A maker of small level conveyors, sold and serviced through dealers, needs a right-angle gearmotor whose cross shaft drives a wheel on each side. The wheels turn two belts indoors, in dust, and are wiped with damp cloths. Jams happen, and must not burn out the motor. Dealers must be able to change the shaft or the motor on site without opening the gear case. It is a middle-priced product.

The gearmotor will be built by a small drive works. It cannot generate or lap right-angle gears, its smallest ball cutter is 1 mm, and its foundry keeps one general-purpose melt.

| Need | Target or limit |
|---|---|
| Volume | 4,000 a year |
| Rating | 25 W, 20:1, 2.6 N m continuous, about 65 rpm at 50 Hz, both directions |
| Standstill torque | 4.5 N m or more |
| Supply | 200 V three-phase, 55 W drawn |
| Load | 5 kg resting on each wheel, besides belt pull |
| Life | 10,000 h |
| Surroundings | 0 to 40 °C; no grease leaks in any position |
| Mounting (given) | 80 mm square faces, four M5 holes on a 94 mm circle; a 68 mm round recess, 3 mm deep, for a clip-on guard on each face |
| Shaft (given) | 13 mm, its line 15 mm in front of the bolt circle's centre; tips 106 and 168 mm from the head's middle, carrying only light speed discs |
| Wheels (given) | 45 mm across, 16 mm wide, centred 69 and 132 mm from the head's middle |
| Height | 180 mm at most |
| Depth | at most 10 mm proud of the 80 mm square, front or back, leads aside |
| Mass | 3.5 kg at most |

The designer's answer:

**What the wheels ask for**

At a 22.5 mm wheel radius, 2.6 N m is 116 N of belt pull. Added in line to 50 N of weight, that is 166 N, and I let the far wheel carry all of it. Slack-side belt tension is left out.

An output of 65 rpm at 20:1 means a motor speed of 1,300 rpm, which suits four poles (1,500 rpm synchronous at 50 Hz). There, 25 W is 0.184 N m. Multiplied by 20 it gives 3.67 N m, so the gearing must keep 71%.

The motor should stall at about 0.43 N m, an estimate to be tested. If the gears still keep 72% at standstill, a jam gives 0.43 × 20 × 0.72 = 6.2 N m. That is 276 N at the rim, or 326 N with the weight. I size the structure for this rather than for 4.5 N m.

**A shaft that comes out of a closed gearbox**

A solid output shaft would be simpler, but changing it means opening the case. I use a hollow C45 shaft on two bearings, with a keyed 13 mm bar through it. Two zinc-plated sleeves set the wheels' distances from the head, and two M5 set screws hold each wheel.

The corners of the bore's keyway lie 9.15 mm from the axis. With a 20 mm bearing and an 18 mm seal land beside it, they would break through the land. The 25 mm bearing (6805) with a 22 mm land leaves 1.85 mm of wall.

The bar is stainless, because it is bare and gets wiped. In a jam the bending moment at the hollow shaft's mouth is 326 N × 94.5 mm = 30.8 N m. The weakest section is the keyseat, where about 24.6 N m acts on 146 mm³ at the worst angle, or 168 MPa. Stainless 303 yields at about 190 MPa, which would leave only 13% for the slack-side tension. Normal running gives 86 MPa. The bar is therefore made of 1.4057 stainless, hardened and tempered to QT800, which yields at 600 MPa but costs more to buy and turn.

The cover-side output bearing sees 166 × 157.5 / 51 = 510 N from the wheel and about 100 N from the gear. With a 4.3 kN rating, (4,300/610)³ is 350 million turns, or about 90,000 h.

**Turning the corner at 20:1**

- **A single worm stage** is the obvious choice. With a 10° lead angle and friction of 0.08 it keeps tan 10° / tan 14.6° = 68%, before bearings and seals. That misses 71%.
- **Straight bevels at 4:1 with spurs at 5:1** run better. At module 0.8, 17 and 85 teeth make a wheel 69.6 mm across. Around a shaft 15 mm off centre, with 0.8 mm clearance and a 3.2 mm wall, the case would stand 13.8 mm proud. The limit is 10 mm.
- **An offset conical pinion at 10:1, then spurs at 2:1**, fits. I estimate 72% in all, which is a thin margin.

The pinion has three starts and the ring 30 teeth. The ring's gap is set by the pinion's crest, which is 2.6 − 0.3 − 1.4 = 0.9 mm wide. With play that just admits the 1 mm ball cutter. Four starts on the same lead would leave 0.25 mm. The price is that 3 and 30 share a factor, so the same teeth always meet and wear is not evened out.

The pinion is chased on the rotor shaft and the ring is milled. Both are 16MnCr5, hardened, then barrel-polished because they cannot be lapped.

**Fitting the gears past each other**

The spur pair has 27 and 54 teeth, on 32.4 mm centres. The 36 mm ring gear then clears the 27 mm hollow shaft by 32.4 − 18 − 13.5 = 0.9 mm. With 26 and 52 teeth the centres would be 31.2 mm and the two would collide.

The output wheel is 44.8 mm across its tips and reaches 37.4 mm forward of the head's middle. The inside of the wall is at 36.8 mm. The case therefore bulges 6 mm locally, rather than growing all over.

Tooth load is low: 2.6 N m / 21.6 mm = 120 N over a 12 mm face. Two 606 bearings carry the intermediate shaft. A wave washer and the ring's own thrust hold it against the cover, and a shim behind the ring sets the mesh.

**A motor from one melt**

Eighty 0.5 mm sheets make a 40 mm stack with a 42 mm bore. The air gap is 0.25 mm. Pure aluminium would conduct better in the rotor cage, but the foundry melts only A380. I give the cage large bars, 26 mm² each, and accept more slip.

Pinion thrust is about 61 N / tan 27° = 120 N, and it reverses with direction. The 608 rear bearing is therefore locked both ways by circlips and shoulders. The 6900 front bearing floats on a wave washer.

**Four castings**

Gear case, cover, motor frame and rear cap are die-cast A380. At 4,000 a year the dies should pay for themselves in saved machining. Walls carry draft; seats, spigots, joint faces, screw holes and the output wheel's pocket are machined. The case opens on one side, 26 mm from its middle, so that the ring gear and the spur pair load from there. Two dowels keep opposite bearing bores in line.

**Grease in, leads out**

Lip seals close both output ends and the motor shaft. An O-ring seals the motor spigot, and the frame screws end in blind holes. The cover sits metal to metal on sealant.

Three leads leave through a grommet trapped by the rear cap. They meet the supply in a six-way connector with a bridging plug. Earth has its own screw on the cap. A thermal protector forms the winding's star point, so it opens all three phases at 130 °C.

**Assembly and service**

1. Wind the stator, shrink it into the frame and fit its snap ring, seal and O-ring.
2. Set the gear case on the spigot. Drive four M3 screws through the stator's bore.
3. Insert the rotor with its rear cap.
4. Load the intermediate shaft and the output through the open side; add grease and the cover.
5. Press in the output seals, then fit bar, sleeves and wheels.

To change the shaft, take off one wheel and its sleeve, file down the mark of the screw that stands on the bar's round, and draw the bar out the other way. To change the motor, draw the rotor and undo the frame screws. This leaves a 28 mm hole into the grease, so the unit must first be turned motor-up.

**Check against the brief**

- **Rating:** 20:1 met (10 × 2). 25 W, 65 rpm and 2.6 N m to be tested in both directions; the torque margin is about 2%.
- **Standstill torque, 4.5 N m:** to be tested. It needs 52% from the gears at standstill.
- **Supply, 55 W:** to be tested.
- **5 kg a wheel:** not shown until belt pretension is known. Without it, the bar sees 168 MPa at the keyseat in the worst jam and yields at 600 MPa. The pretension has still to be added to the sums, for the bar and the output bearings.
- **Life, 10,000 h:** the output bearings reach about 90,000 h without pretension, and 10,000 h with some 210 N of it on the far wheel. The rear motor bearing, at 240 N equivalent load, reaches (3,300/240)³ = 2,600 million turns, about 33,000 h. That is fatigue alone: grease ages fast above 100 °C, so its life must be worked out along with the fins. The other bearings, gear teeth, seal lips and the bar's fatigue at its keyseat are to be tested.
- **0 to 40 °C:** missed. About 37 W leaves through 0.055 m²; at 10 W/m²K that is a 67 K rise. The casing could pass 100 °C and burn whoever wipes it; the winding, hotter still, may then trip the 130 °C protector. Motor and head need a removable perforated guard to keep hands off, and the motor frame needs cast fins. Their area must be worked out, then proved at 40 °C with the guard on and dust between the fins; the guard itself must stay cool enough to touch. The motor's sides lie only 1.2 mm inside the mounting faces, so the guard's way round them must be worked out too.
- **Jam protection:** protector fitted; to be tested.
- **Grease leaks:** to be tested, once the fins keep the casing below the NBR seals' usual limit of 100 °C.
- **Dust and damp wiping:** to be tested. The rear cap's joint has no gasket, so the unit must not be hosed.
- **Mounting, shaft and wheels:** met for the holes (94 mm circle), recesses (68 × 3 mm), shaft (13 mm, 15 mm forward, tips at 106 and 168 mm) and wheels (45 × 16 mm, at 69 and 132 mm). The faces miss: draft leaves them up to 1.3 mm under 80 mm. The castings must grow, or the conveyor's maker must be asked. Two M5 × 90 screws are supplied for the upper holes, and leave about 7 mm for the conveyor's plate.
- **Height:** met, 162 mm without the guard, which has 18 mm to spare.
- **Depth:** to be checked with the guard and fins. Without them it is 6 mm proud in front and 3.8 mm behind. That leaves them 4 mm over the bulge, 6.2 mm behind the motor and 20 mm in front of it, where the coiled leads must make way.
- **Mass:** to be weighed. By estimate it is 3.1 kg without the guard and fins, which may add 0.4 kg and leave nothing under the limit, so metal must come out elsewhere, such as from the solid wheels.
- **Service:** met for the shaft, not yet shown for the motor. The guard must be taken off, the motor changed motor-up, and a screw mark, which may drag in the wheel's bore, filed before the shaft is drawn. The bar needs a flat under each wheel's second screw too. A new motor's pinion meets a ring shimmed for the old one, so the tolerances of that mesh must be worked out.
- **Volume:** suits the dies and stamping tools. **Price:** not costed.

The model that follows has a bare, finless motor. It can't be released until the fins, the guard and the bar's two further flats are in it, and the size of the mounting faces is settled.

design.py (build123d, millimetres) builds the pieces and their assembly, and ends with product, the parts list, where each made piece names the folder of its shop programs. Its other words: bodies: what moves as one, the first standing still; joins: how the copies of a body hold; joints: a tree, each at 0 in the pose drawn; couples: gears, screws, belts and cables; cables: drawn only; order: each copy with the way it comes from, and how far; show: about six seconds of the product at work; stands: false if it is held, hung or bolted down; mounted: what a wall, door or bench holds; part_of: the larger machine; carries: the load of its use; yearly: how many are made in a year; spec: the ratings, loads, sizes and flows of such a product; drives: what moves each axis; tools: tool points with their payload. Part 1 of 2:

FILE: design.py
"""Right-angle hollow-shaft gearmotor, 25 W, 20:1, with a through shaft and two collars."""

import functools
import math

from build123d import *


# ---- Axes. The head's pieces lie with z along the bar, x toward the back and y up.
MOTOR_LENGTH = 82
FLANGE = 80
OUTPUT_HEIGHT = MOTOR_LENGTH + FLANGE / 2
OUTPUT_Y = -15
MOTOR_Y = 7
HYPOID_OFFSET = 8
MODULE = 0.8
PINION_TEETH, WHEEL_TEETH = 27, 54
CENTRES = MODULE * (PINION_TEETH + WHEEL_TEETH) / 2
MIDDLE_Y = MOTOR_Y + HYPOID_OFFSET
MIDDLE_DROP = math.sqrt(CENTRES**2 - (MIDDLE_Y - OUTPUT_Y) ** 2)
MIDDLE_HEIGHT = OUTPUT_HEIGHT - MIDDLE_DROP
OUTPUT_AT, MIDDLE_AT = (OUTPUT_Y, 0), (MIDDLE_Y, -MIDDLE_DROP)

# ---- Bearings and seals: bore, outside, width
OUTPUT_BEARING = (25, 37, 7)  # 6805
MIDDLE_BEARING = (6, 17, 6)  # 606
FRONT_BEARING = (10, 22, 6)  # 6900, floating
REAR_BEARING = (8, 22, 7)  # 608, locked against the pinion's thrust
OUTPUT_SEAL = (22, 32, 5)  # DIN 3760 A; each seal's land lies below the bearing seat beside it
MOTOR_SEAL = (9, 22, 7)
END_CAP = (16, 4)  # outside and width of the seal that shuts the rear cap
SHIM = (10.1, 16, 0.5)  # DIN 988, behind the ring gear; picked from the gauged depth of the mesh before the ring is pressed on
MIDDLE_WAVE, FRONT_WAVE = (13.8, 16.6, 0.25, 1.6), (17.8, 21.6, 0.3, 2.06)  # wave washers: inside, outside, strip, free height
MIDDLE_WAVE_ROOM, FRONT_WAVE_ROOM = 1, 1.2
WAVE_BITE = 0.3  # a fitted washer's crests stand so far into the ring that they press on
JOURNAL_PRESS, OUTPUT_PRESS = 0.006, 0.01  # k5 under the small and the large inner rings
RING_PRESS, WHEEL_PRESS, CORE_PRESS = 0.02, 0.035, 0.03  # under the keyed gears (the wheel H6/p6), and under the rotor stack on its knurl
END_PLAY = 0.1  # behind each output bearing
SLIP = 0.03  # f7 on the spigots and the bar
LEAD_IN = 0.5
STOCK = 0.5  # on die-cast faces that are machined

# ---- Gear case and side cover
HALF_WIDTH = 38
CORNER_RADIUS = 5
EDGE_RADIUS = 1
JOINT_FACE, SEAM = 26, 0.4  # case and cover meet metal to metal; the cover's edge is chamfered
COVER_RELIEF = 0.4  # the cover's cast underside stands clear of the motor's flange, which reaches under it
CASE_PARTING = 24
CASE_DRAFT, ROOM_DRAFT, BOSS_DRAFT, COVER_DRAFT = 0.6, 1.1, 3, 1.5
WALL, ROOT_RADIUS = 3.2, 0.6
ROOM_END = 32  # the inside of both end walls
RECESS_DIAMETER, RECESS_DEPTH, RECESS_DRAFT = 68, 3, 6
RECESS_FLOOR = HALF_WIDTH - RECESS_DEPTH
LUG_RADIUS, LUG_PROUD = 2.5, 1
BULGE_START, BULGE_CHORD, BULGE_PROUD, BULGE_EDGE = -3, 41, 6, 1.5
BULGE_RADIUS = (BULGE_CHORD**2 / 4 + BULGE_PROUD**2) / (2 * BULGE_PROUD)
WHEEL_MOUTH, WHEEL_ROOM = 46.4, 52  # the wheel's way in, and its room in the bulge
WHEEL_ROOM_FROM, WHEEL_ROOM_TO = 3, 22.5
MOTOR_PAD_HEIGHT, MOTOR_PAD_END = 3.3, 0.8  # the arched ledge over the motor's overhang, at its middle and its ends
BOLT_CIRCLE, BOLT_HOLE, BOLT_BOSS = 94, 5.5, 5.9  # M5 flange holes
BOLT_CORE, BOLT_CORE_END = 7, -18  # the flange holes are cored from both ends
BOLT_SPOTS = [(a * BOLT_CIRCLE / 8**0.5, b * BOLT_CIRCLE / 8**0.5) for b in (1, -1) for a in (-1, 1)]
SCREW_OUT, SCREW_ALONG = 34.5, 25
SCREW_BOSS = 3  # the radius round the cover screws and dowels
COVER_SCREW_SPOTS = [(x, side * y) for x, y in ((-SCREW_ALONG, SCREW_OUT), (SCREW_OUT, SCREW_ALONG)) for side in (1, -1)]
DOWEL_SPOTS = [(SCREW_ALONG, SCREW_OUT), (-SCREW_OUT, -SCREW_ALONG)]
DOWEL, DOWEL_LENGTH, DOWEL_DEPTH = 3, 10, 5.5
M3_CLEAR = 3.4
COUNTERBORE, COUNTERBORE_DEPTH = 6, 4
COVER_SCREW_LENGTH, M3_THREAD_DEPTH = 16, 10
OUTPUT_BEARING_AT, MIDDLE_BEARING_AT = 22, 23  # their inner faces, from the head's middle
OUTPUT_SEAT_END = OUTPUT_BEARING_AT + OUTPUT_BEARING[2] + END_PLAY
PINION_SHAFT_END = MIDDLE_BEARING_AT + MIDDLE_BEARING[2]
# The ring gear's thrust and a wave washer in the case both hold the intermediate shaft against the floor of the cover's seat.
MIDDLE_SEAT_END = {1: PINION_SHAFT_END, -1: PINION_SHAFT_END + MIDDLE_WAVE_ROOM}
SEAL_FLOOR = RECESS_FLOOR - OUTPUT_SEAL[2]
OUTPUT_SHOULDER = 30.5
OUTPUT_BOSS, MIDDLE_BOSS, BOSS_WEB, WALL_WEB, RIB = 42, 23, 12, 22, 3
MIDDLE_RELIEF, MIDDLE_RELIEF_DEPTH = 12, 1.5
FRAME_SCREW_OUT, FRAME_SCREW_LENGTH, FRAME_THREAD_DEPTH = 12.5, 10, 6.3  # driven through the stator's bore into blind holes in the case
FRAME_SCREW_SPOTS = [(a * FRAME_SCREW_OUT, b * FRAME_SCREW_OUT) for a, b in ((1, 1), (-1, 1), (-1, -1), (1, -1))]
FLOOR_BOSS_WIDTH, FLOOR_BOSS_HEIGHT, FLOOR_BOSS_END = 33, 8.6, 17.5  # it carries the spigot's bore and those holes
FLOOR_POCKET, FLOOR_POCKET_DEPTH, FLOOR_POCKET_AT = (15.5, 29), 6.5, -24.5  # cores the boss out from below
SPIGOT, SPIGOT_HEIGHT, SPIGOT_CORE_DEPTH, SPIGOT_BORE_DEPTH = 28, 8, 7, 10  # H7/f7; its bore is cast blind and milled through
O_RING, O_RING_CORD = 25, 1.8  # ISO 3601, squeezed by a quarter
O_GROOVE, O_GROOVE_WIDTH, O_GROOVE_AT = 25.3, 2.5, MOTOR_LENGTH + 4

# ---- Motor frame and rear cap. The motor's pieces stand at their height above the floor.
CAP_HEIGHT = 15
FLAT_OUT, FLAT_HALF, ROUND_RADIUS, LOBE_RADIUS = 36.8, 20.8, 35.9, 2
FRAME_DRAFT, BORE_DRAFT, CAP_DRAFT = 0.7, 1.2, 1.2
FRONT_WALL, FRONT_HUB, FRONT_HUB_END = 4.5, 27, 72
FRONT_BEARING_AT = 72.5
FRONT_SEAT_END = FRONT_BEARING_AT + FRONT_BEARING[2] + FRONT_WAVE_ROOM
FRONT_SHOULDER, MOTOR_SEAL_AT = 18, 81.5
BORE_GROOVE, BORE_GROOVE_WIDTH, BORE_CLIP = 23, 1.1, 1  # DIN 472 22 x 1
SHAFT_GROOVE, SHAFT_GROOVE_WIDTH, SHAFT_CLIP = 7.6, 0.9, 0.8  # DIN 471 8 x 0.8
CAP_SCREW_X, CAP_SCREW_Y, CAP_SCREW_LENGTH = 16.5, -32.5, 20
NOTCH_SPOTS = [(CAP_SCREW_X, CAP_SCREW_Y), (-CAP_SCREW_Y, CAP_SCREW_X), (-CAP_SCREW_X, -CAP_SCREW_Y), (CAP_SCREW_Y, -CAP_SCREW_X)]
NOTCH_RADIUS, NOTCH_DEPTH = 3.4, 3.6
SUNK_SPOT, SUNK_HEAD = (-16, -32), 6.6  # the fourth cap screw, beside the grommet
CAP_SCREW_SPOTS, EARTH_SPOT = NOTCH_SPOTS[:3] + [SUNK_SPOT], NOTCH_SPOTS[3]
EARTH_SCREW_LENGTH, EARTH_THREAD_END, EARTH_WASHER = 6, 9, (3.2, 6, 0.4)  # DIN 6797 A
CAP_POCKET, CAP_POCKET_SPOTS = 4.5, [(-x, y) for x, y in NOTCH_SPOTS[1:]]  # core out the corners without a screw
CAP_FLOOR, CAP_ROOM, CAP_SPIGOT_HEIGHT = 3, 61, 2.5
REAR_HUB, REAR_HUB_END, REAR_SHOULDER = 28, 16.5, 15
REAR_BEARING_AT, END_CAP_SEAT = 6.5, 4.2
REAR_BEARING_END = REAR_BEARING_AT + REAR_BEARING[2]
GROMMET_WIDTH, GROMMET_HEIGHT, GROMMET_DEPTH, GROMMET_SQUEEZE = 17, 7, 6.5, 1.4
TONGUE_WIDTH, TONGUE_PROUD, TONGUE_AT = 2, 1.2, 2.8
LEAD, LEAD_PITCH = 1.8, 3.2
LEAD_HEIGHT = CAP_HEIGHT - GROMMET_HEIGHT / 2

# ---- Stator and rotor
SHEET, SHEETS, STACK_AT = 0.5, 80, 23.5
STACK = SHEET * SHEETS
PEG, PEG_HEIGHT, PEGS, STATOR_PEGS_OUT, ROTOR_PEGS_OUT = 1.5, 0.25, 4, 29.7, 8.3  # half-sheared pegs lock each sheet into the next as it leaves the die
STATOR, STATOR_BORE, STATOR_SHRINK, AIR_GAP = 64, 42, 0.1, 0.25
STATOR_GROOVE, STATOR_GROOVE_WIDTH, STATOR_RING, STATOR_RING_WIDTH = 65.2, 1.6, 1.5, 2.3  # snap ring SB 64
STATOR_GROOVE_END = STACK_AT - SHEET  # the ring also goes in behind a stack that is one sheet too long
PROTECTOR_SIZE = (16, 7, 4)
SLOTS, TOOTH, SLOT_OPENING, SLOT_LIP, SLOT_START, SLOT_END, SLOT_RADIUS = 24, 2.1, 1.6, 21.7, 22.2, 28, 1.5
LINER, LINER_CUFF = 0.25, 1.5
HEAD_GAP, HEAD_HEIGHT, HEAD_INSIDE, HEAD_OUTSIDE, HEAD_RADIUS = 2, 10, 44, 57, 2.5  # the coil heads are formed to stand clear of all earthed metal
ROTOR, ROTOR_BORE, BARS, SKEW = STATOR_BORE - 2 * AIR_GAP, 12, 18, 360 / SLOTS  # the bars are skewed by one stator slot
# The cage is sized for die-casting alloy (0.085 ohm mm2/m warm), as the foundry casts no pure aluminium. Bars of 26 mm2 and rings of 61 mm2
# make 163 micro-ohm a bar; with 1020 turns a phase the motor gives 0.19 N m at 1300 rpm from 200 V and 0.25 A
BAR_OUTLINE = [(11, -0.7, 0.6), (20.3, -2.3, 1.8), (20.3, 2.3, 1.8), (11, 0.7, 0.6)]  # x, y, radius
END_RING_INSIDE, END_RING_OUTSIDE, END_RING_HEIGHT, END_RING_DRAFT = 19.5, 40.8, 6, 4
REAR_STEP, STACK_SHOULDER, FRONT_STEP = 11.5, 14, 12.5  # the shaft beside the rear bearing, the stack and the front bearing

# ---- Hypoid pair
# A conical pinion of constant lead, with flanks at 15 and 35 degrees to its pitch cone, and a conjugate ring. A gear maker generates 4 and 40 teeth
# and laps them together; here the pinion is chased, the ring's gaps take a 1 mm ball mill, and both are barrel-polished when hard
STARTS, RING_TEETH = 3, 30
WORM_LEAD, WORM_CONE, WORM_FLANK = 7.8, 10, 25  # the flanks lean 25 degrees from square to the axis
WORM_TIP, WORM_DEPTH, WORM_GAP = 8.5, 1.5, 0.3  # the large end, the teeth's depth and the width of a gap's floor
WORM_PITCH = WORM_LEAD / STARTS
WORM_FROM, WORM_TO, WORM_CHAMFER, NECK, NECK_RADIUS, SEAL_LAND_END = 92.5, 101.5, 0.3, 5, 1.5, 89
RING_OUTSIDE, RING_INSIDE, RING_BORE, RING_HUB = 36, 27, 10, 16
RING_TOE, RING_HEEL = 2, 2.9  # the face cone's inner and outer edge, from the pinion's axis
WORKING_DEPTH, ROOT_CLEARANCE, HYPOID_BACKLASH = 1.15, 0.4, 0.1
TIP_RELIEF, CROWNING = 0.008, 0.004  # they keep the contact off the teeth's edges: 1300 MPa at most under the rated torque
RING_HUB_END, RING_WEB, RING_BACK, RING_CHAMFER = -2, 4.5, 8, 1.7

# ---- Spur pair and output
SPUR_BACKLASH = 0.06  # on each wheel
PINION_WIDTH, WHEEL_WIDTH, WHEEL_AT = 13, 12, 9
PINION_AT, PINION_SHANK = RING_BACK + SHIM[2], 8
WHEEL_BORE, WHEEL_SHOULDER, WHEEL_SHOULDER_WIDTH = 27, 29.5, 1.5
HOLLOW_BORE = 13.015  # the middle of 13 H8; the wheel's press takes about 0.01 of it
RING_KEY, WHEEL_KEY, BAR_KEY = (3, 8, 1.8, 1.4, 3), (8, 12, 4, 3.3, 7), (5, 20, 3, 2.3, 5)  # DIN 6885 A: width, length, depth in shaft and hub, height
RING_KEY_AT, WHEEL_KEY_AT, BAR_KEY_AT = 3, WHEEL_AT + WHEEL_WIDTH / 2, 15

# ---- Through shaft, sleeves and collars
BAR, BAR_FROM, BAR_TO = 13, -106, 168
SLEEVE, SLEEVE_BORE, SHORT_SLEEVE, LONG_SLEEVE = 18, 13.5, 23, 86
COLLAR, COLLAR_WIDTH = 45, 16
SET_SCREW, SET_SCREW_LENGTH, SET_SCREW_MOUTH, SET_SCREW_ANGLES = 5, 10, 6, (0, 120)
COLLAR_PLACES = [(-HALF_WIDTH - SHORT_SLEEVE - COLLAR_WIDTH, 204), (HALF_WIDTH + LONG_SLEEVE, 310)]  # along the bar, angle of the first set screw from the key
BAR_FLAT_DEPTH, BAR_FLAT_LENGTH = 0.5, 12  # under each collar's first set screw
BOLT_LENGTH, LOCK_WASHER = 90, (5.1, 9.2, 1.2)

# ---- Labels and harness
PLATE_SIZE, PLATE_X = (53, 36, 0.2), -4.5
STICKER_SIZE, STICKER_DROP = (13, 7, 0.1), 28
TERMINAL_THICKNESS, TERMINAL_BARREL, TERMINAL_REACH = 0.75, 3.3, 9
HARNESS, SUPPLY_CABLE = 5, 8
PLUG_SIZE, BRIDGE_SIZE = (29, 17, 14), (13, 14, 8)

BASE = (Align.CENTER, Align.CENTER, Align.MIN)


def up(z):
    return Pos(0, 0, z)


def slope(angle, length):
    return length * math.tan(math.radians(angle))


def turned(profile):
    """A ring or shaft from its half section: (diameter, z) all round."""
    with BuildPart() as part:
        with BuildSketch(Plane.XZ):
            Polygon(*[(d / 2, z) for d, z in profile], align=None)
        revolve(axis=Axis.Z)
    return part.part


def cone(at, diameter, start, end, draft):
    """A drafted boss or core pin: `diameter` at `start`, smaller toward `end`."""
    tip = diameter - 2 * slope(draft, abs(end - start))
    return Pos(*at) * turned([(0, start), (diameter, start), (tip, end), (0, end)])


def seat(at, diameter, mouth, floor, lead=LEAD_IN):
    """A bore from `mouth` to `floor` with its lead-in."""
    way = math.copysign(1, floor - mouth)
    wide = diameter + 2 * lead
    return Pos(*at) * turned([(0, mouth - way * STOCK), (wide, mouth - way * STOCK), (wide, mouth), (diameter, mouth + way * lead), (diameter, floor), (0, floor)])


def bore(at, diameter, start, end):
    return Pos(*at, min(start, end)) * Solid.make_cylinder(diameter / 2, abs(end - start))


def sharp_corners(sketch):
    """The vertices at which a sketch's edges do not run on smoothly."""
    ends = [(edge @ end, edge % end) for edge in sketch.edges() for end in (0, 1)]

    def kinked(vertex):
        a, b = (tangent for point, tangent in ends if (point - Vector(vertex)).length < 1e-5)
        return abs(a.dot(b)) < 0.999

    return sketch.vertices().filter_by(kinked)


def drafted(outline, start, end, draft, radius=0):
    """A solid from outline(inset): inset 0 at `start`, drawn in by the draft toward `end`, whose edge has the radius."""
    faces = [Pos(0, 0, z) * outline(inset).face() for z, inset in ((start, 0), (end, slope(draft, abs(end - start))))]
    solid = Solid.make_loft([f.outer_wire() for f in faces], ruled=True)
    return solid.fillet(radius, solid.edges().filter_by_position(Axis.Z, end - 0.01, end + 0.01)) if radius else solid


# ================================================================ Gear case and cover
def flange_outline(inset, flat_bottom=False):
    with BuildSketch() as sketch:
        with Locations((0, -inset / 2 * flat_bottom)):
            RectangleRounded(FLANGE - 2 * inset, FLANGE - inset * (2 - flat_bottom), CORNER_RADIUS)
    return sketch.sketch


def cover_outline(inset):
    with BuildSketch() as sketch:
        with Locations((0, COVER_RELIEF / 2)):
            RectangleRounded(FLANGE - 2 * inset, FLANGE - COVER_RELIEF - 2 * inset, CORNER_RADIUS)
    return sketch.sketch


def room_outline(inset, boss=SCREW_BOSS):
    """The inside of the walls, round the corner blocks that carry bolts, screws and dowels."""
    with BuildSketch() as sketch:
        Rectangle(FLANGE - 2 * (WALL + inset), FLANGE - 2 * (WALL + inset))
        for x, y in COVER_SCREW_SPOTS + DOWEL_SPOTS:
            way = (math.copysign(WALL, x), 0) if abs(x) > abs(y) else (0, math.copysign(WALL, y))
            with Locations((x + way[0], y + way[1])):
                SlotCenterToCenter(2 * WALL, 2 * (boss + inset), rotation=0 if way[0] else 90, mode=Mode.SUBTRACT)
        for x, y in BOLT_SPOTS:
            with Locations((x + math.copysign(WALL, x), y + math.copysign(WALL, y))):
                RectangleRounded(2 * (BOLT_BOSS + WALL + inset), 2 * (BOLT_BOSS + WALL + inset), BOLT_BOSS + inset, mode=Mode.SUBTRACT)
        fillet(sharp_corners(sketch), 0.8)
    return sketch.sketch


def recess_outline(inset):
    """The round recess of a flange, with four lugs for a clip-on guard."""
    with BuildSketch() as sketch:
        Circle(RECESS_DIAMETER / 2 - inset)
        with PolarLocations(RECESS_DIAMETER / 2 + LUG_RADIUS - LUG_PROUD, 4, 45):
            Circle(LUG_RADIUS + inset, mode=Mode.SUBTRACT)
    return sketch.sketch


def boss_outline(inset):
    """Both bearing bosses and the web between them."""
    with BuildSketch() as sketch:
        with Locations(OUTPUT_AT):
            Circle(OUTPUT_BOSS / 2 - inset)
            with Locations(Rot(0, 0, -math.degrees(math.asin(MIDDLE_DROP / CENTRES)))):
                Rectangle(CENTRES, BOSS_WEB - 2 * inset, align=(Align.MIN, Align.CENTER))
        with Locations(MIDDLE_AT):
            Circle(MIDDLE_BOSS / 2 - inset)
    return sketch.sketch


def bearing_bosses(side):
    """The bosses on the end wall at +z (side 1) or -z, with ribs to the side walls and a web to the one beside the output."""
    flare = slope(BOSS_DRAFT, ROOM_END + 1 - OUTPUT_BEARING_AT)
    reach, rib_top, web_top = FLANGE / 2 - WALL / 2, JOINT_FACE + 1, JOINT_FACE - STOCK if side > 0 else OUTPUT_BEARING_AT + 0.5
    with BuildPart() as bosses:
        add(drafted(lambda inset: boss_outline(inset - flare), side * (ROOM_END + 1), side * OUTPUT_BEARING_AT, BOSS_DRAFT))
        ribs = [(OUTPUT_AT, 90, reach, RIB, rib_top), (OUTPUT_AT, -90, reach, RIB, rib_top), (OUTPUT_AT, 180, reach + OUTPUT_Y, WALL_WEB, web_top),
                (MIDDLE_AT, 90, reach + MIDDLE_DROP, RIB, rib_top), (MIDDLE_AT, -90, reach - MIDDLE_DROP, RIB, rib_top), (MIDDLE_AT, 0, reach - MIDDLE_Y, RIB, rib_top)]
        for at, angle, length, width, top in ribs:
            with BuildSketch(Plane.XY.offset(side * (ROOM_END + 1))):
                with Locations(Location(at, angle)):
                    Rectangle(length, width + 0.6, align=(Align.MIN, Align.CENTER))
            with BuildSketch(Plane.XY.offset(side * top)):
                with Locations(Location(at, angle)):
                    Rectangle(length, width, align=(Align.MIN, Align.CENTER))
            loft(ruled=True)
    return bosses.part


def cored_bores(side):
    """What the die's pins leave open of the bearing and seal seats."""
    tip, floor = side * OUTPUT_BEARING_AT, MIDDLE_SEAT_END[side]
    return [cone(OUTPUT_AT, OUTPUT_BEARING[1] - STOCK, tip, side * (OUTPUT_SEAT_END - STOCK), BOSS_DRAFT),
            cone(OUTPUT_AT, OUTPUT_SHOULDER - STOCK, tip, side * (SEAL_FLOOR + 1), BOSS_DRAFT),
            cone(OUTPUT_AT, OUTPUT_SEAL[1] - STOCK, side * RECESS_FLOOR, side * (SEAL_FLOOR + STOCK), BOSS_DRAFT),
            cone(MIDDLE_AT, MIDDLE_BEARING[1] - STOCK, tip, side * (floor - STOCK), BOSS_DRAFT),
            cone(MIDDLE_AT, MIDDLE_RELIEF, side * (floor - 1), side * (floor + MIDDLE_RELIEF_DEPTH), 10)]


def machined_bores(side):
    """Bearing seats (H7) and the seal seat (H8) of one end wall."""
    mouth = side * OUTPUT_BEARING_AT
    return [seat(OUTPUT_AT, OUTPUT_BEARING[1], mouth, side * OUTPUT_SEAT_END),
            bore(OUTPUT_AT, OUTPUT_SHOULDER, mouth, side * RECESS_FLOOR),
            seat(OUTPUT_AT, OUTPUT_SEAL[1], side * RECESS_FLOOR, side * SEAL_FLOOR),
            seat(MIDDLE_AT, MIDDLE_BEARING[1], mouth, side * MIDDLE_SEAT_END[side])]


def motor_plane(height=0):
    """The gear case's underside at the motor's axis, looking into the case."""
    return Plane((MOTOR_Y, height - FLANGE / 2, 0), (0, 0, 1), (0, 1, 0))


def bulge():
    top = JOINT_FACE + STOCK
    with BuildPart() as part:
        add(cone((BULGE_RADIUS - BULGE_PROUD - FLANGE / 2, 0), 2 * BULGE_RADIUS, CASE_PARTING, BULGE_START, 1))
        add(bore((BULGE_RADIUS - BULGE_PROUD - FLANGE / 2, 0), 2 * BULGE_RADIUS, CASE_PARTING, top))
        fillet(part.edges().filter_by(GeomType.CIRCLE).group_by(Axis.Z)[0] + part.edges().filter_by(GeomType.CIRCLE).group_by(Axis.Z)[-1], BULGE_EDGE)
        split(bisect_by=Plane.YZ.offset(WALL / 2 - FLANGE / 2), keep=Keep.BOTTOM)
    return part.part


def motor_pad():
    """The ledge at the back: it carries the motor's flat on upward, and ends in an arch."""
    inset = slope(FRAME_DRAFT, MOTOR_LENGTH - CAP_HEIGHT + STOCK)
    half, rise = FLAT_HALF - inset, MOTOR_PAD_HEIGHT - MOTOR_PAD_END
    radius, back = (half**2 + rise**2) / (2 * rise), MOTOR_Y + FLAT_OUT - inset
    with BuildPart() as pad:
        with BuildSketch(motor_plane(-STOCK)):
            RectangleRounded(2 * half, 2 * (FLAT_OUT - inset), LOBE_RADIUS)
        extrude(amount=MOTOR_PAD_HEIGHT + 1)
        add(Plane.YZ * cone((MOTOR_PAD_HEIGHT - radius - FLANGE / 2, 0), 2 * radius, FLANGE / 2 - CORNER_RADIUS - 1, back + 1, 1), mode=Mode.INTERSECT)
    return pad.part


def floor_boss_outline(inset):
    with BuildSketch() as sketch:
        with Locations((MOTOR_Y, 1 - FLANGE / 2)):
            Rectangle(FLOOR_BOSS_WIDTH - 2 * inset, FLOOR_BOSS_HEIGHT - 1 - inset, align=(Align.CENTER, Align.MIN))
        fillet(sketch.vertices().group_by(Axis.Y)[-1], 3)
    return sketch.sketch


def floor_pocket_outline(inset):
    with BuildSketch() as sketch:
        with Locations((FLOOR_POCKET_AT, 0)):
            RectangleRounded(FLOOR_POCKET[0] - 2 * inset, FLOOR_POCKET[1] - 2 * inset, 3)
    return sketch.sketch


@functools.cache
def case_casting():
    top = JOINT_FACE + STOCK
    with BuildPart() as case:
        add(drafted(lambda inset: flange_outline(inset, True), CASE_PARTING, -HALF_WIDTH, CASE_DRAFT))
        fillet(case.edges().group_by(Axis.Z)[0], EDGE_RADIUS)
        with BuildSketch(Plane.XY.offset(CASE_PARTING)):
            add(flange_outline(0))
        extrude(amount=top - CASE_PARTING)
        add(bulge())
        add(motor_pad())
        with BuildSketch(motor_plane()):  # stock on the motor's seat
            with Locations((-HALF_WIDTH + 2 * EDGE_RADIUS, -MOTOR_Y)):
                Rectangle(HALF_WIDTH + CASE_PARTING - 2 * EDGE_RADIUS, FLANGE - 2 * CORNER_RADIUS - 4, align=(Align.MIN, Align.CENTER))
            Circle(FLAT_OUT + 2, mode=Mode.INTERSECT)
        extrude(amount=-STOCK)
        add(drafted(room_outline, top, -ROOM_END, ROOM_DRAFT, ROOT_RADIUS), mode=Mode.SUBTRACT)
        flare = slope(ROOM_DRAFT, ROOM_END + 1 + FLOOR_BOSS_END)
        add(drafted(lambda inset: floor_boss_outline(inset - flare), -ROOM_END - 1, FLOOR_BOSS_END, ROOM_DRAFT))
        add(bearing_bosses(-1))
        add(drafted(recess_outline, -HALF_WIDTH, -RECESS_FLOOR, RECESS_DRAFT), mode=Mode.SUBTRACT)
        add(cored_bores(-1), mode=Mode.SUBTRACT)
        add([cone(at, BOLT_CORE, top, BOLT_CORE_END, 1.5) for at in BOLT_SPOTS], mode=Mode.SUBTRACT)
        add([cone(at, BOLT_HOLE - 0.1, -HALF_WIDTH, BOLT_CORE_END, 2.2) for at in BOLT_SPOTS], mode=Mode.SUBTRACT)
        add(motor_plane() * cone((0, 0), SPIGOT - STOCK, -STOCK, SPIGOT_CORE_DEPTH, BOSS_DRAFT), mode=Mode.SUBTRACT)
        add(motor_plane() * drafted(floor_pocket_outline, -STOCK, FLOOR_POCKET_DEPTH, BOSS_DRAFT, 1.5), mode=Mode.SUBTRACT)
    return case.part


def make_gear_case():
    with BuildPart() as case:
        add(case_casting())
        split(bisect_by=Plane.XY.offset(JOINT_FACE), keep=Keep.BOTTOM)
        split(bisect_by=motor_plane(), keep=Keep.TOP)
        add(machined_bores(-1), mode=Mode.SUBTRACT)
        add([bore(OUTPUT_AT, WHEEL_MOUTH, WHEEL_ROOM_TO, JOINT_FACE), bore(OUTPUT_AT, WHEEL_ROOM, WHEEL_ROOM_FROM, WHEEL_ROOM_TO)], mode=Mode.SUBTRACT)
        add([bore(at, BOLT_HOLE, -HALF_WIDTH, JOINT_FACE) for at in BOLT_SPOTS], mode=Mode.SUBTRACT)
        add([bore(at, 3, JOINT_FACE - M3_THREAD_DEPTH, JOINT_FACE) for at in COVER_SCREW_SPOTS], mode=Mode.SUBTRACT)
        add([bore(at, DOWEL, JOINT_FACE - DOWEL_DEPTH - 1, JOINT_FACE) for at in DOWEL_SPOTS], mode=Mode.SUBTRACT)
        add(motor_plane() * seat((0, 0), SPIGOT, 0, SPIGOT_BORE_DEPTH), mode=Mode.SUBTRACT)
        add([motor_plane() * bore(at, 3, 0, FRAME_THREAD_DEPTH) for at in FRAME_SCREW_SPOTS], mode=Mode.SUBTRACT)
    return case.part


@functools.cache
def cover_casting():
    bottom = JOINT_FACE - STOCK
    with BuildPart() as cover:
        add(drafted(cover_outline, bottom, HALF_WIDTH, COVER_DRAFT))
        fillet(cover.edges().group_by(Axis.Z)[-1], EDGE_RADIUS)
        add(drafted(room_outline, bottom, ROOM_END, BOSS_DRAFT + 1, ROOT_RADIUS), mode=Mode.SUBTRACT)
        add(bearing_bosses(1))
        add(drafted(recess_outline, HALF_WIDTH, RECESS_FLOOR, RECESS_DRAFT), mode=Mode.SUBTRACT)
        add(cored_bores(1), mode=Mode.SUBTRACT)
        add([cone(at, BOLT_HOLE - STOCK, bottom, HALF_WIDTH, BOSS_DRAFT) for at in BOLT_SPOTS], mode=Mode.SUBTRACT)
    return cover.part


def make_side_cover():
    with BuildPart() as cover:
        add(cover_casting())
        with BuildSketch(Plane.XY.offset(JOINT_FACE)):  # the joint face
            Rectangle(FLANGE + 2, FLANGE + 2)
            add(boss_outline(-1), mode=Mode.SUBTRACT)
        extrude(amount=-2 * STOCK, mode=Mode.SUBTRACT)
        joint_face = cover.faces().filter_by_position(Axis.Z, JOINT_FACE - 0.01, JOINT_FACE + 0.01).sort_by(SortBy.AREA)[-1]
        chamfer(joint_face.outer_wire().edges(), SEAM)
        add(machined_bores(1), mode=Mode.SUBTRACT)
        add([bore(at, BOLT_HOLE, JOINT_FACE, HALF_WIDTH) for at in BOLT_SPOTS], mode=Mode.SUBTRACT)
        add([bore(at, M3_CLEAR, JOINT_FACE, HALF_WIDTH) for at in COVER_SCREW_SPOTS], mode=Mode.SUBTRACT)
        add([bore(at, COUNTERBORE, HALF_WIDTH - COUNTERBORE_DEPTH, HALF_WIDTH) for at in COVER_SCREW_SPOTS], mode=Mode.SUBTRACT)
        add([bore(at, DOWEL + SLIP, JOINT_FACE, JOINT_FACE + DOWEL_DEPTH) for at in DOWEL_SPOTS], mode=Mode.SUBTRACT)
    return cover.part


# ================================================================ Motor frame and cap
def motor_outline(inset):
    """A round shell with four flat lobes."""
    with BuildSketch() as sketch:
        Circle(ROUND_RADIUS - inset)
        for angle in (0, 90):
            RectangleRounded(2 * (FLAT_OUT - inset), 2 * (FLAT_HALF - inset), LOBE_RADIUS, rotation=angle)
        fillet(sharp_corners(sketch), 1.5)
    return sketch.sketch


@functools.cache
def frame_casting():
    mouth, wall, top = CAP_HEIGHT - STOCK, MOTOR_LENGTH - FRONT_WALL, MOTOR_LENGTH + SPIGOT_HEIGHT + STOCK
    room, hub_end = STATOR - STOCK, FRONT_HUB_END - STOCK
    with BuildPart() as frame:
        add(drafted(motor_outline, mouth, MOTOR_LENGTH + STOCK, FRAME_DRAFT))
        add(cone((0, 0), SPIGOT + 2.5 * STOCK, MOTOR_LENGTH, top, BOSS_DRAFT))
        add(cone((0, 0), room, mouth, wall, BORE_DRAFT), mode=Mode.SUBTRACT)
        add(cone((0, 0), FRONT_HUB + 1, wall, hub_end, BOSS_DRAFT))
        fillet(frame.edges().filter_by_position(Axis.Z, wall, wall), 0.8)
        add(cone((0, 0), FRONT_BEARING[1] - STOCK, hub_end, FRONT_SEAT_END - STOCK, BOSS_DRAFT), mode=Mode.SUBTRACT)
        add(cone((0, 0), FRONT_SHOULDER - STOCK, FRONT_SEAT_END - 1, MOTOR_SEAL_AT + 1, BOSS_DRAFT), mode=Mode.SUBTRACT)
        add(cone((0, 0), MOTOR_SEAL[1] - STOCK, top, MOTOR_SEAL_AT + STOCK, BOSS_DRAFT), mode=Mode.SUBTRACT)
    return frame.part


def make_motor_frame():
    top = MOTOR_LENGTH + SPIGOT_HEIGHT
    with BuildPart() as frame:
        add(frame_casting())
        split(bisect_by=Plane.XY.offset(CAP_HEIGHT), keep=Keep.TOP)
        spigot = SPIGOT - SLIP
        add(turned([(spigot, MOTOR_LENGTH), (90, MOTOR_LENGTH), (90, top + 1), (0, top + 1), (0, top), (spigot - 2 * LEAD_IN, top), (spigot, top - LEAD_IN)]), mode=Mode.SUBTRACT)
        add(up(O_GROOVE_AT) * washer((O_GROOVE, SPIGOT + 1, O_GROOVE_WIDTH)), mode=Mode.SUBTRACT)
        add(seat((0, 0), STATOR, CAP_HEIGHT, STACK_AT + STACK), mode=Mode.SUBTRACT)
        add(bore((0, 0), STATOR_GROOVE, STATOR_GROOVE_END - STATOR_GROOVE_WIDTH, STATOR_GROOVE_END), mode=Mode.SUBTRACT)
        add(bore((0, 0), FRONT_HUB + 2, FRONT_HUB_END - 1, FRONT_HUB_END), mode=Mode.SUBTRACT)
        add(seat((0, 0), FRONT_BEARING[1], FRONT_HUB_END, FRONT_SEAT_END), mode=Mode.SUBTRACT)
        add(bore((0, 0), FRONT_SHOULDER, FRONT_SEAT_END, top), mode=Mode.SUBTRACT)
        add(seat((0, 0), MOTOR_SEAL[1], top, MOTOR_SEAL_AT), mode=Mode.SUBTRACT)
        add([bore(at, M3_CLEAR, MOTOR_LENGTH - FRONT_WALL, MOTOR_LENGTH) for at in FRAME_SCREW_SPOTS], mode=Mode.SUBTRACT)
        add([bore(at, 3, CAP_HEIGHT, CAP_HEIGHT + M3_THREAD_DEPTH) for at in CAP_SCREW_SPOTS], mode=Mode.SUBTRACT)
    return frame.part


def grommet_outline(inset):
    """The lead exit seen along the motor: a slot through the wall with a groove in each side."""
    with BuildSketch() as sketch:
        with Locations((0, -FLAT_OUT + GROMMET_DEPTH / 2)):
            Rectangle(GROMMET_WIDTH - 2 * inset, GROMMET_DEPTH + 6)
        with Locations((0, -FLAT_OUT + TONGUE_AT)):
            Rectangle(GROMMET_WIDTH + 2 * (TONGUE_PROUD - inset), TONGUE_WIDTH - 2 * inset)
    return sketch.sketch


def lead_exit():
    return drafted(lambda inset: grommet_outline(inset - 0.3), CAP_HEIGHT + CAP_SPIGOT_HEIGHT + STOCK, CAP_HEIGHT - GROMMET_HEIGHT, 1.7)


def notch_outline(inset):
    with BuildSketch() as sketch:
        with Locations((CAP_SCREW_X + NOTCH_RADIUS, CAP_SCREW_Y - NOTCH_RADIUS)):
            RectangleRounded(4 * NOTCH_RADIUS - 2 * inset, 4 * NOTCH_RADIUS - 2 * inset, NOTCH_RADIUS - inset)
    return sketch.sketch


@functools.cache
def cap_casting():
    face, top, hub_end = CAP_HEIGHT + STOCK, CAP_HEIGHT + CAP_SPIGOT_HEIGHT + STOCK, REAR_HUB_END + STOCK
    with BuildPart() as cap:
        add(drafted(motor_outline, face, 0, CAP_DRAFT))
        fillet(cap.edges().group_by(Axis.Z)[0], 0.6)
        add(cone((0, 0), STATOR + 2 * STOCK, face, top, BOSS_DRAFT))
        add(cone((0, 0), CAP_ROOM, top, CAP_FLOOR, BOSS_DRAFT), mode=Mode.SUBTRACT)
        add(cone((0, 0), REAR_HUB + 1, CAP_FLOOR, hub_end, BOSS_DRAFT))
        fillet(cap.edges().filter_by_position(Axis.Z, CAP_FLOOR, CAP_FLOOR), 1.5)
        add(cone((0, 0), REAR_BEARING[1] - STOCK, hub_end, REAR_BEARING_AT + STOCK, BOSS_DRAFT), mode=Mode.SUBTRACT)
        add(cone((0, 0), REAR_SHOULDER - STOCK, REAR_BEARING_AT + STOCK, 0, BOSS_DRAFT), mode=Mode.SUBTRACT)
        add(lead_exit(), mode=Mode.SUBTRACT)
        add([cone(at, M3_CLEAR, face, NOTCH_DEPTH, 2) for at in CAP_SCREW_SPOTS], mode=Mode.SUBTRACT)
        add([cone(at, CAP_POCKET, face, CAP_FLOOR + 1, BOSS_DRAFT) for at in CAP_POCKET_SPOTS], mode=Mode.SUBTRACT)
        add([cone(EARTH_SPOT, CAP_POCKET, face, EARTH_THREAD_END, BOSS_DRAFT), cone(SUNK_SPOT, SUNK_HEAD, 0, NOTCH_DEPTH, 5)], mode=Mode.SUBTRACT)
        with PolarLocations(0, 4):
            add(drafted(notch_outline, 0, NOTCH_DEPTH, 5), mode=Mode.SUBTRACT)
    return cap.part


def make_rear_cap():
    top, spigot = CAP_HEIGHT + CAP_SPIGOT_HEIGHT, STATOR - SLIP
    with BuildPart() as cap:
        add(cap_casting())
        add(turned([(spigot, CAP_HEIGHT), (90, CAP_HEIGHT), (90, top + 1), (0, top + 1), (0, top), (spigot - 2 * LEAD_IN, top), (spigot, top - LEAD_IN)]), mode=Mode.SUBTRACT)
        add(bore((0, 0), REAR_HUB + 2, REAR_HUB_END, top), mode=Mode.SUBTRACT)
        add(seat((0, 0), REAR_BEARING[1], REAR_HUB_END, REAR_BEARING_AT), mode=Mode.SUBTRACT)
        add(bore((0, 0), BORE_GROOVE, REAR_BEARING_END, REAR_BEARING_END + BORE_GROOVE_WIDTH), mode=Mode.SUBTRACT)
        add([bore((0, 0), REAR_SHOULDER, 0, REAR_BEARING_AT), seat((0, 0), END_CAP[0], 0, END_CAP_SEAT)], mode=Mode.SUBTRACT)
        add([bore(at, M3_CLEAR, 0, CAP_HEIGHT) for at in CAP_SCREW_SPOTS], mode=Mode.SUBTRACT)
        add(bore(EARTH_SPOT, 3, 0, EARTH_THREAD_END), mode=Mode.SUBTRACT)
    return cap.part


def make_grommet():
    """z runs through the wall from its outer face; the flat bottom lies on y = 0."""
    height = GROMMET_HEIGHT + GROMMET_SQUEEZE
    with BuildPart() as grommet:
        Box(GROMMET_WIDTH, height, GROMMET_DEPTH, align=(Align.CENTER, Align.MIN, Align.MIN))
        with Locations((0, 0, TONGUE_AT)):
            Box(GROMMET_WIDTH + 2 * TONGUE_PROUD, height, TONGUE_WIDTH, align=(Align.CENTER, Align.MIN, Align.CENTER))
        with Locations((0, GROMMET_HEIGHT / 2)), GridLocations(LEAD_PITCH, 0, 3, 1):
            Cylinder(LEAD / 2, GROMMET_DEPTH, align=BASE, mode=Mode.SUBTRACT)
    return grommet.part


# ================================================================ Stator and rotor
def rounded_outline(corners):
    """A face from (x, y, radius) corners."""
    with BuildSketch() as sketch:
        Polygon(*[c[:2] for c in corners], align=None)
        for x, y, radius in corners:
            if radius:
                fillet(sketch.vertices().sort_by_distance((x, y, 0))[0], radius)
    return sketch.sketch


def slot_corners(inset=0.0):
    """The part of a stator slot that holds copper, between parallel teeth."""
    def half(x):
        return round(slope(180 / SLOTS, x) - TOOTH / 2 - inset, 3)

    near, far = SLOT_START + inset, SLOT_END - inset
    return [(near, -half(near), 0), (far, -half(far), SLOT_RADIUS - inset), (far, half(far), SLOT_RADIUS - inset), (near, half(near), 0)]


def slot_punch():
    inner, half = STATOR_BORE / 2 - 1, SLOT_OPENING / 2
    return [(inner, -half, 0), (SLOT_LIP, -half, 0), *slot_corners(), (SLOT_LIP, half, 0), (inner, half, 0)]


def peg_spots(radius, first):
    return [tuple(Vector(radius, 0).rotate(Axis.Z, first + 360 * k / PEGS))[:2] for k in range(PEGS)]


STATOR_PEGS, ROTOR_PEGS = peg_spots(STATOR_PEGS_OUT, 180 / SLOTS), peg_spots(ROTOR_PEGS_OUT, 0)


def make_stator_lamination():
    slot = rounded_outline(slot_punch())
    with BuildPart() as lamination:
        with BuildSketch():
            Circle((STATOR + STATOR_SHRINK) / 2)
            Circle(STATOR_BORE / 2, mode=Mode.SUBTRACT)
            with PolarLocations(0, SLOTS):
                add(slot, mode=Mode.SUBTRACT)
        extrude(amount=SHEET)
        add([bore(at, PEG, SHEET, SHEET + PEG_HEIGHT) for at in STATOR_PEGS])
        add([bore(at, PEG, 0, PEG_HEIGHT) for at in STATOR_PEGS], mode=Mode.SUBTRACT)
    return lamination.part


def make_slot_liner():
    """Polyester film folded round the coil side and closed by its wedge."""
    with BuildPart() as liner:
        with BuildSketch(Plane.XY.offset(-LINER_CUFF)):
            add(rounded_outline(slot_corners(0.01)))
            add(rounded_outline(slot_corners(LINER)), mode=Mode.SUBTRACT)
        extrude(amount=STACK + 2 * LINER_CUFF)
    return liner.part


def make_winding():
    """Twelve coils, three phases in star: their sides fill the slots, and their laced heads form a ring at each end."""
    side = rounded_outline(slot_corners(LINER + 0.01))
    reach = HEAD_GAP + HEAD_HEIGHT / 2
    with BuildPart() as winding:
        with BuildSketch(Plane.XZ):
            with Locations(*[((HEAD_INSIDE + HEAD_OUTSIDE) / 4, z) for z in (-reach, STACK + reach)]):
                RectangleRounded((HEAD_OUTSIDE - HEAD_INSIDE) / 2, HEAD_HEIGHT, HEAD_RADIUS)
        revolve(axis=Axis.Z)
        with BuildSketch(Plane.XY.offset(-reach)):
            with PolarLocations(0, SLOTS):
                add(side)
        extrude(amount=STACK + 2 * reach)
    return winding.part


def rotor_outline():
    bar = rounded_outline(BAR_OUTLINE)
    with BuildSketch() as sketch:
        Circle(ROTOR / 2)
        Circle(ROTOR_BORE / 2, mode=Mode.SUBTRACT)
        with PolarLocations(0, BARS):
            add(bar, mode=Mode.SUBTRACT)
    return sketch.sketch


def skewed(outline):
    """An outline drawn through the rotor stack along its skew."""
    return Solid.extrude_linear_with_rotation(outline.face(), (0, 0, 0), (0, 0, STACK), SKEW)


def make_rotor_lamination():
    with BuildPart() as lamination:
        extrude(rotor_outline(), amount=SHEET)
        add([bore(at, PEG, SHEET, SHEET + PEG_HEIGHT) for at in ROTOR_PEGS])
        add([bore(at, PEG, 0, PEG_HEIGHT) for at in ROTOR_PEGS], mode=Mode.SUBTRACT)
    return lamination.part


def make_rotor_cage():
    bar, lean = skewed(rounded_outline(BAR_OUTLINE)), 2 * slope(END_RING_DRAFT, END_RING_HEIGHT)
    with BuildPart() as cage:
        with PolarLocations(0, BARS):
            add(bar)
        for root, tip in ((0, -END_RING_HEIGHT), (STACK, STACK + END_RING_HEIGHT)):
            add(turned([(END_RING_INSIDE, root), (END_RING_OUTSIDE, root), (END_RING_OUTSIDE - lean, tip), (END_RING_INSIDE + lean, tip)]))
        fillet(cage.edges().group_by(Axis.Z)[0] + cage.edges().group_by(Axis.Z)[-1], 1)
    return cage.part


ROTOR_END = REAR_BEARING_AT - 2


def rotor_shaft_profile():
    """(diameter, z) from the rear end to the seal land."""
    rear, core, front, land = REAR_BEARING[0] + JOURNAL_PRESS, ROTOR_BORE + CORE_PRESS, FRONT_BEARING[0] + JOURNAL_PRESS, MOTOR_SEAL[0]
    stack_end, journal_end = STACK_AT + STACK, FRONT_BEARING_AT + FRONT_BEARING[2]
    return [(rear - 2 * LEAD_IN, ROTOR_END), (rear, ROTOR_END + LEAD_IN), (rear, REAR_BEARING_END), (REAR_STEP, REAR_BEARING_END), (REAR_STEP, STACK_AT - 2), (core, STACK_AT - 1),
            (core, stack_end), (STACK_SHOULDER, stack_end), (STACK_SHOULDER, FRONT_BEARING_AT - 2), (FRONT_STEP, FRONT_BEARING_AT - 1), (FRONT_STEP, FRONT_BEARING_AT),
            (front, FRONT_BEARING_AT), (front, journal_end), (land, journal_end + 1), (land, SEAL_LAND_END - 1), (WORM_TIP, SEAL_LAND_END)]


def worm_tip(z):
    """The radius of the pinion's face cone at this height."""
    return WORM_TIP / 2 - slope(WORM_CONE, z - WORM_FROM)


def worm_outline():
    """(diameter, z) along the pinion's face cone and the chamfer at its small end."""
    small_end = 2 * worm_tip(WORM_TO - WORM_CHAMFER)
    return [(WORM_TIP, WORM_FROM), (small_end, WORM_TO - WORM_CHAMFER), (small_end - 2 * WORM_CHAMFER, WORM_TO)]


def worm_groove(first, last):
    """A length of one right-hand tooth gap, between these angles; behind the large end it runs out level."""
    depth = WORM_DEPTH + 0.3
    mouth = WORM_GAP + 2 * slope(WORM_FLANK, depth)
    with BuildPart() as groove:
        for angle in range(first, last + 1, 20):
            z = WORM_FROM - WORM_PITCH / 2 + WORM_LEAD * angle / 360
            root = worm_tip(max(z, WORM_FROM)) - WORM_DEPTH
            with BuildSketch(Plane.XZ.rotated((0, 0, angle))):
                Polygon((root, z - WORM_GAP / 2), (root + depth, z - mouth / 2), (root + depth, z + mouth / 2), (root, z + WORM_GAP / 2), align=None)
        loft()
    return groove.part


def make_rotor_shaft():
    lengths = [worm_groove(-20, 60), worm_groove(60, 300), worm_groove(300, 540)]
    with BuildPart() as shaft:
        add(turned([(0, ROTOR_END), *rotor_shaft_profile(), (NECK, SEAL_LAND_END), (NECK, WORM_FROM), *worm_outline(), (0, WORM_TO)]))
        fillet(shaft.edges().filter_by(GeomType.CIRCLE).filter_by(lambda e: abs(e.radius - NECK / 2) < 0.01), NECK_RADIUS)
        add(up(REAR_BEARING_AT - SHAFT_GROOVE_WIDTH) * washer((SHAFT_GROOVE, REAR_STEP, SHAFT_GROOVE_WIDTH)), mode=Mode.SUBTRACT)
        for start in range(STARTS):
            for length in lengths:
                add(Rot(0, 0, 360 * start / STARTS) * length, mode=Mode.SUBTRACT)
    return shaft.part


# ================================================================ Gears and shafts of the head
def along_tooth(radius):
    """0 at the toe of the ring's teeth, 1 at their heel."""
    return (2 * radius - RING_INSIDE) / (RING_OUTSIDE - RING_INSIDE)


def ring_face(radius):
    return RING_TOE + (RING_HEEL - RING_TOE) * along_tooth(radius)


def ring_flank(radius, depth, side):
    """The furthest angle that the pinion's tooth sweeps in the ring, to one side (1 or -1), at this radius and this depth under the ring's face."""
    screw = WORM_LEAD / (2 * math.pi)
    feed, z, angles = screw * RING_TEETH / STARTS, ring_face(radius) + depth, []
    for step in range(-200, 201):
        across = step / 50
        x = across - HYPOID_OFFSET
        y = -math.sqrt(radius**2 - x**2)
        under_tip = worm_tip(MIDDLE_HEIGHT + y) - math.hypot(z, across)
        if under_tip > -0.1:
            half_gap = (WORM_GAP / 2 + slope(WORM_FLANK, WORM_DEPTH - under_tip)) / (1 + side * slope(WORM_FLANK, slope(WORM_CONE, 1)))
            play = HYPOID_BACKLASH / 2 + TIP_RELIEF * (2 * under_tip / WORKING_DEPTH - 1) ** 2 + CROWNING * (2 * along_tooth(radius) - 1) ** 2
            angles.append(math.atan2(y, x) + (y - screw * math.atan2(across, z) + side * (WORM_PITCH / 2 - half_gap + play)) / feed)
    return max(angles) if side > 0 else min(angles)


def gap_section(radius):
    """Both flanks and the round root of a tooth gap, in the plane that is square to this radius."""
    middle = (ring_flank(radius, WORKING_DEPTH, -1) + ring_flank(radius, WORKING_DEPTH, 1)) / 2

    def point(depth, side):
        aside = 0
        for _ in range(3):
            reach = radius / math.cos(aside)
            aside = ring_flank(reach, depth, side) - middle
        return Vector(radius, radius * math.tan(aside), ring_face(reach) + depth).rotate(Axis.Z, math.degrees(middle))

    low, high = ([point(WORKING_DEPTH * k / 8, side) for k in range(-1, 9)] for side in (-1, 1))
    root = Edge.make_three_point_arc(low[-1], (low[-1] + high[-1]) / 2 + Vector(0, 0, ROOT_CLEARANCE), high[-1])
    points = [*low, *root.positions([k / 6 for k in range(1, 6)]), *high[::-1]]
    return Wire([Edge.make_spline(points, parameters=list(range(len(points)))), Edge.make_line(high[0], low[0])])


def ring_gap():
    """One spiral tooth gap, lofted from inside the toe to beyond the heel."""
    return Solid.make_loft([gap_section(RING_INSIDE / 2 + (RING_OUTSIDE - RING_INSIDE) * k / 16) for k in range(-1, 10)])


def keyway(key, diameter, start, end):
    """A broached keyway toward +x."""
    return Pos(0, 0, start) * Box(diameter / 2 + key[3], key[0], end - start, align=(Align.MIN, Align.CENTER, Align.MIN), mode=Mode.PRIVATE)


def key_seat(key, diameter, z, side=1):
    """A milled keyseat toward +x (side 1) or -x."""
    with BuildPart() as pocket:
        with BuildSketch(Plane((side * (diameter / 2 - key[2]), 0, z), (0, 0, 1), (side, 0, 0))):
            SlotOverall(key[1], key[0])
        extrude(amount=key[0])
    return pocket.part

def make_ring_gear():
    """z = 0 is the plane of the pinion's axis; the teeth face -z."""
    with BuildPart() as ring:
        add(turned([(RING_BORE + 2 * LEAD_IN, RING_BACK), (RING_BORE, RING_BACK - LEAD_IN), (RING_BORE, RING_HUB_END), (RING_HUB - 1, RING_HUB_END), (RING_HUB, RING_HUB_END + 0.5),
                    (RING_HUB, RING_WEB), (RING_INSIDE, RING_WEB), (RING_INSIDE, RING_TOE), (RING_OUTSIDE, RING_HEEL),
                    (RING_OUTSIDE, RING_BACK - RING_CHAMFER), (RING_OUTSIDE - 2 * RING_CHAMFER, RING_BACK)]))
        add(keyway(RING_KEY, RING_BORE, RING_HUB_END, RING_BACK), mode=Mode.SUBTRACT)
        with PolarLocations(0, RING_TEETH):
            add(ring_gap(), mode=Mode.SUBTRACT)
    return ring.part


def spur_outline(teeth):
    """Involute teeth at 20 degrees, one of them on +x."""
    pitch = MODULE * teeth / 2
    base, root, tip = pitch * math.cos(math.radians(20)), pitch - 1.25 * MODULE, pitch + MODULE

    def involute(radius):
        angle = math.acos(min(base / radius, 1))
        return math.tan(angle) - angle

    def point(radius, side, tooth):
        half = (math.pi * MODULE / 2 - SPUR_BACKLASH) / (2 * pitch) + involute(pitch) - involute(radius)
        angle = 2 * math.pi * tooth / teeth + side * half
        return radius * math.cos(angle), radius * math.sin(angle)

    flank = [root + (tip - root) * k / 4 for k in range(5)]
    edges = []
    for tooth in range(teeth):
        edges += [Edge.make_spline([Vector(point(r, -1, tooth)) for r in flank]),
                  Edge.make_three_point_arc(point(tip, -1, tooth), point(tip, 0, tooth), point(tip, 1, tooth)),
                  Edge.make_spline([Vector(point(r, 1, tooth)) for r in flank[::-1]]),
                  Edge.make_three_point_arc(point(root, 1, tooth), point(root, 0, tooth + 0.5), point(root, -1, tooth + 1))]
    return Face(Wire(edges))


def pinion_shaft_profile(body):
    """(diameter, z) from end to end; `body` is the diameter under the teeth."""
    journal, hub = MIDDLE_BEARING[0] + JOURNAL_PRESS, RING_BORE + RING_PRESS
    end, teeth_end = PINION_SHAFT_END, PINION_AT + PINION_WIDTH
    return [(journal - 2 * LEAD_IN, -end), (journal, LEAD_IN - end), (journal, -MIDDLE_BEARING_AT), (PINION_SHANK, -MIDDLE_BEARING_AT), (PINION_SHANK, RING_HUB_END - 1),
            (hub, RING_HUB_END), (hub, PINION_AT), (body, PINION_AT), (body, teeth_end), (PINION_SHANK, teeth_end), (PINION_SHANK, MIDDLE_BEARING_AT),
            (journal, MIDDLE_BEARING_AT), (journal, end - LEAD_IN), (journal - 2 * LEAD_IN, end)]


def make_pinion_shaft():
    with BuildPart() as shaft:
        add(turned([(0, -PINION_SHAFT_END), *pinion_shaft_profile(RING_HUB), (0, PINION_SHAFT_END)]))
        with BuildSketch(Plane.XY.offset(PINION_AT)):
            add(spur_outline(PINION_TEETH))
        extrude(amount=PINION_WIDTH)
        add(key_seat(RING_KEY, RING_BORE, RING_KEY_AT), mode=Mode.SUBTRACT)
    return shaft.part


def make_output_wheel():
    with BuildPart() as wheel:
        with BuildSketch():
            add(spur_outline(WHEEL_TEETH))
        extrude(amount=WHEEL_WIDTH)
        add(seat((0, 0), WHEEL_BORE, 0, WHEEL_WIDTH), mode=Mode.SUBTRACT)
        add(keyway(WHEEL_KEY, WHEEL_BORE, 0, WHEEL_WIDTH), mode=Mode.SUBTRACT)
    return wheel.part


def hollow_shaft_profile():
    journal, hub, land = OUTPUT_BEARING[0] + OUTPUT_PRESS, WHEEL_BORE + WHEEL_PRESS, OUTPUT_SEAL[0]
    collar, journal_end = WHEEL_AT - WHEEL_SHOULDER_WIDTH, OUTPUT_BEARING_AT + OUTPUT_BEARING[2]
    end = [(journal, OUTPUT_BEARING_AT), (journal, journal_end), (journal - 2 * LEAD_IN, journal_end + LEAD_IN), (land, journal_end + LEAD_IN), (land, HALF_WIDTH - 1.5), (land - 1.2, HALF_WIDTH)]
    return [*[(d, -z) for d, z in end[::-1]], (WHEEL_BORE, -OUTPUT_BEARING_AT), (WHEEL_BORE, collar), (WHEEL_SHOULDER, collar), (WHEEL_SHOULDER, WHEEL_AT),
            (hub, WHEEL_AT), (hub, OUTPUT_BEARING_AT - 0.3), (hub - 0.6, OUTPUT_BEARING_AT), *end]


def make_hollow_shaft():
    with BuildPart() as shaft:
        mouth = [(BAR + 2 * LEAD_IN, HALF_WIDTH), (HOLLOW_BORE, HALF_WIDTH - LEAD_IN)]  # 13 H8 with a 5 mm keyway to DIN 6885 and JIS B 1301
        add(turned([*hollow_shaft_profile(), *mouth, *[(d, -z) for d, z in mouth[::-1]]]))
        add(keyway(BAR_KEY, BAR, -HALF_WIDTH, HALF_WIDTH), mode=Mode.SUBTRACT)
        add(key_seat(WHEEL_KEY, WHEEL_BORE, WHEEL_KEY_AT, -1), mode=Mode.SUBTRACT)
    return shaft.part


def make_through_shaft():
    with BuildPart() as shaft:
        with Locations((0, 0, BAR_FROM)):
            Cylinder((BAR - SLIP) / 2, BAR_TO - BAR_FROM, align=BASE)
        chamfer(shaft.edges().filter_by(GeomType.CIRCLE), LEAD_IN)
        add(key_seat(BAR_KEY, BAR, BAR_KEY_AT), mode=Mode.SUBTRACT)
        for z, angle in COLLAR_PLACES:
            with Locations(Rot(0, 0, angle) * Pos(BAR / 2, 0, z + COLLAR_WIDTH / 2)):
                Box(2 * BAR_FLAT_DEPTH, BAR, BAR_FLAT_LENGTH, mode=Mode.SUBTRACT)
    return shaft.part


def sleeve(length):
    with BuildPart() as part:
        with BuildSketch():
            Circle(SLEEVE / 2)
            Circle(SLEEVE_BORE / 2, mode=Mode.SUBTRACT)
        extrude(amount=length)
        chamfer(part.edges().filter_by(GeomType.CIRCLE), 0.3)
    return part.part


def make_short_sleeve():
    return sleeve(SHORT_SLEEVE)


def make_long_sleeve():
    return sleeve(LONG_SLEEVE)


def make_collar():
    with BuildPart() as collar:
        with BuildSketch():
            Circle(COLLAR / 2)
            Circle(BAR / 2, mode=Mode.SUBTRACT)
        extrude(amount=COLLAR_WIDTH)
        chamfer(collar.edges().filter_by(GeomType.CIRCLE), LEAD_IN)
        hole = Plane.YZ * seat((0, COLLAR_WIDTH / 2), SET_SCREW, COLLAR / 2, 0, (SET_SCREW_MOUTH - SET_SCREW) / 2)
        add([Rot(0, 0, angle) * hole for angle in SET_SCREW_ANGLES], mode=Mode.SUBTRACT)
    return collar.part


# ================================================================ Bought parts
def race(size, clearance=0.0):
    """The inner ring's outside with its ball track, as (diameter, z)."""
    inside, outside, width = size
    land, track = inside + 0.32 * (outside - inside) + clearance, inside + 0.2 * (outside - inside) + clearance
    half = [(land, 0.3 * width + clearance / 4), (track, 0.42 * width + clearance / 4)]
    return half + [(d, width - z) for d, z in half[::-1]]


def inner_ring(size):
    inside, _, width = size
    land = race(size)[0][0]
    return turned([(inside, 0.3), (inside + 0.6, 0), (land, 0), *race(size), (land, width), (inside + 0.6, width), (inside, width - 0.3)])


def outer_ring(size):
    """With its row of balls and both shields, which lie a little below its faces."""
    inside, outside, width = size
    balls, land = race(size, 0.08), inside + 0.72 * (outside - inside)
    half = [(balls[0][0], 0.3), (land, 0.3), (land, 0), (outside - 0.6, 0), (outside, 0.3)]
    return turned(half + [(d, width - z) for d, z in half[::-1]] + balls[::-1])


def lip_seal(size):
    """The air side lies on z = 0; the sprung lip faces the grease."""
    inside, outside, width = size
    room = outside - inside
    case = [(0.93, 0), (1, 0.1), (1, 0.9), (0.93, 1), (0.76, 1), (0.72, 0.95), (0.72, 0.28)]
    lip = [(0.3, 0.28), (0.25, 0.42), (0.36, 0.6), (0.36, 0.88), (0.3, 0.95), (0.23, 0.95), (0, 0.72), (0.2, 0.28), (0.22, 0)]
    return turned([(inside + a * room, b * width) for a, b in case] + [(inside + 2 * a * width, b * width) for a, b in lip])


def washer(size):
    inside, outside, thickness = size
    return turned([(inside, 0), (outside, 0), (outside, thickness), (inside, thickness)])
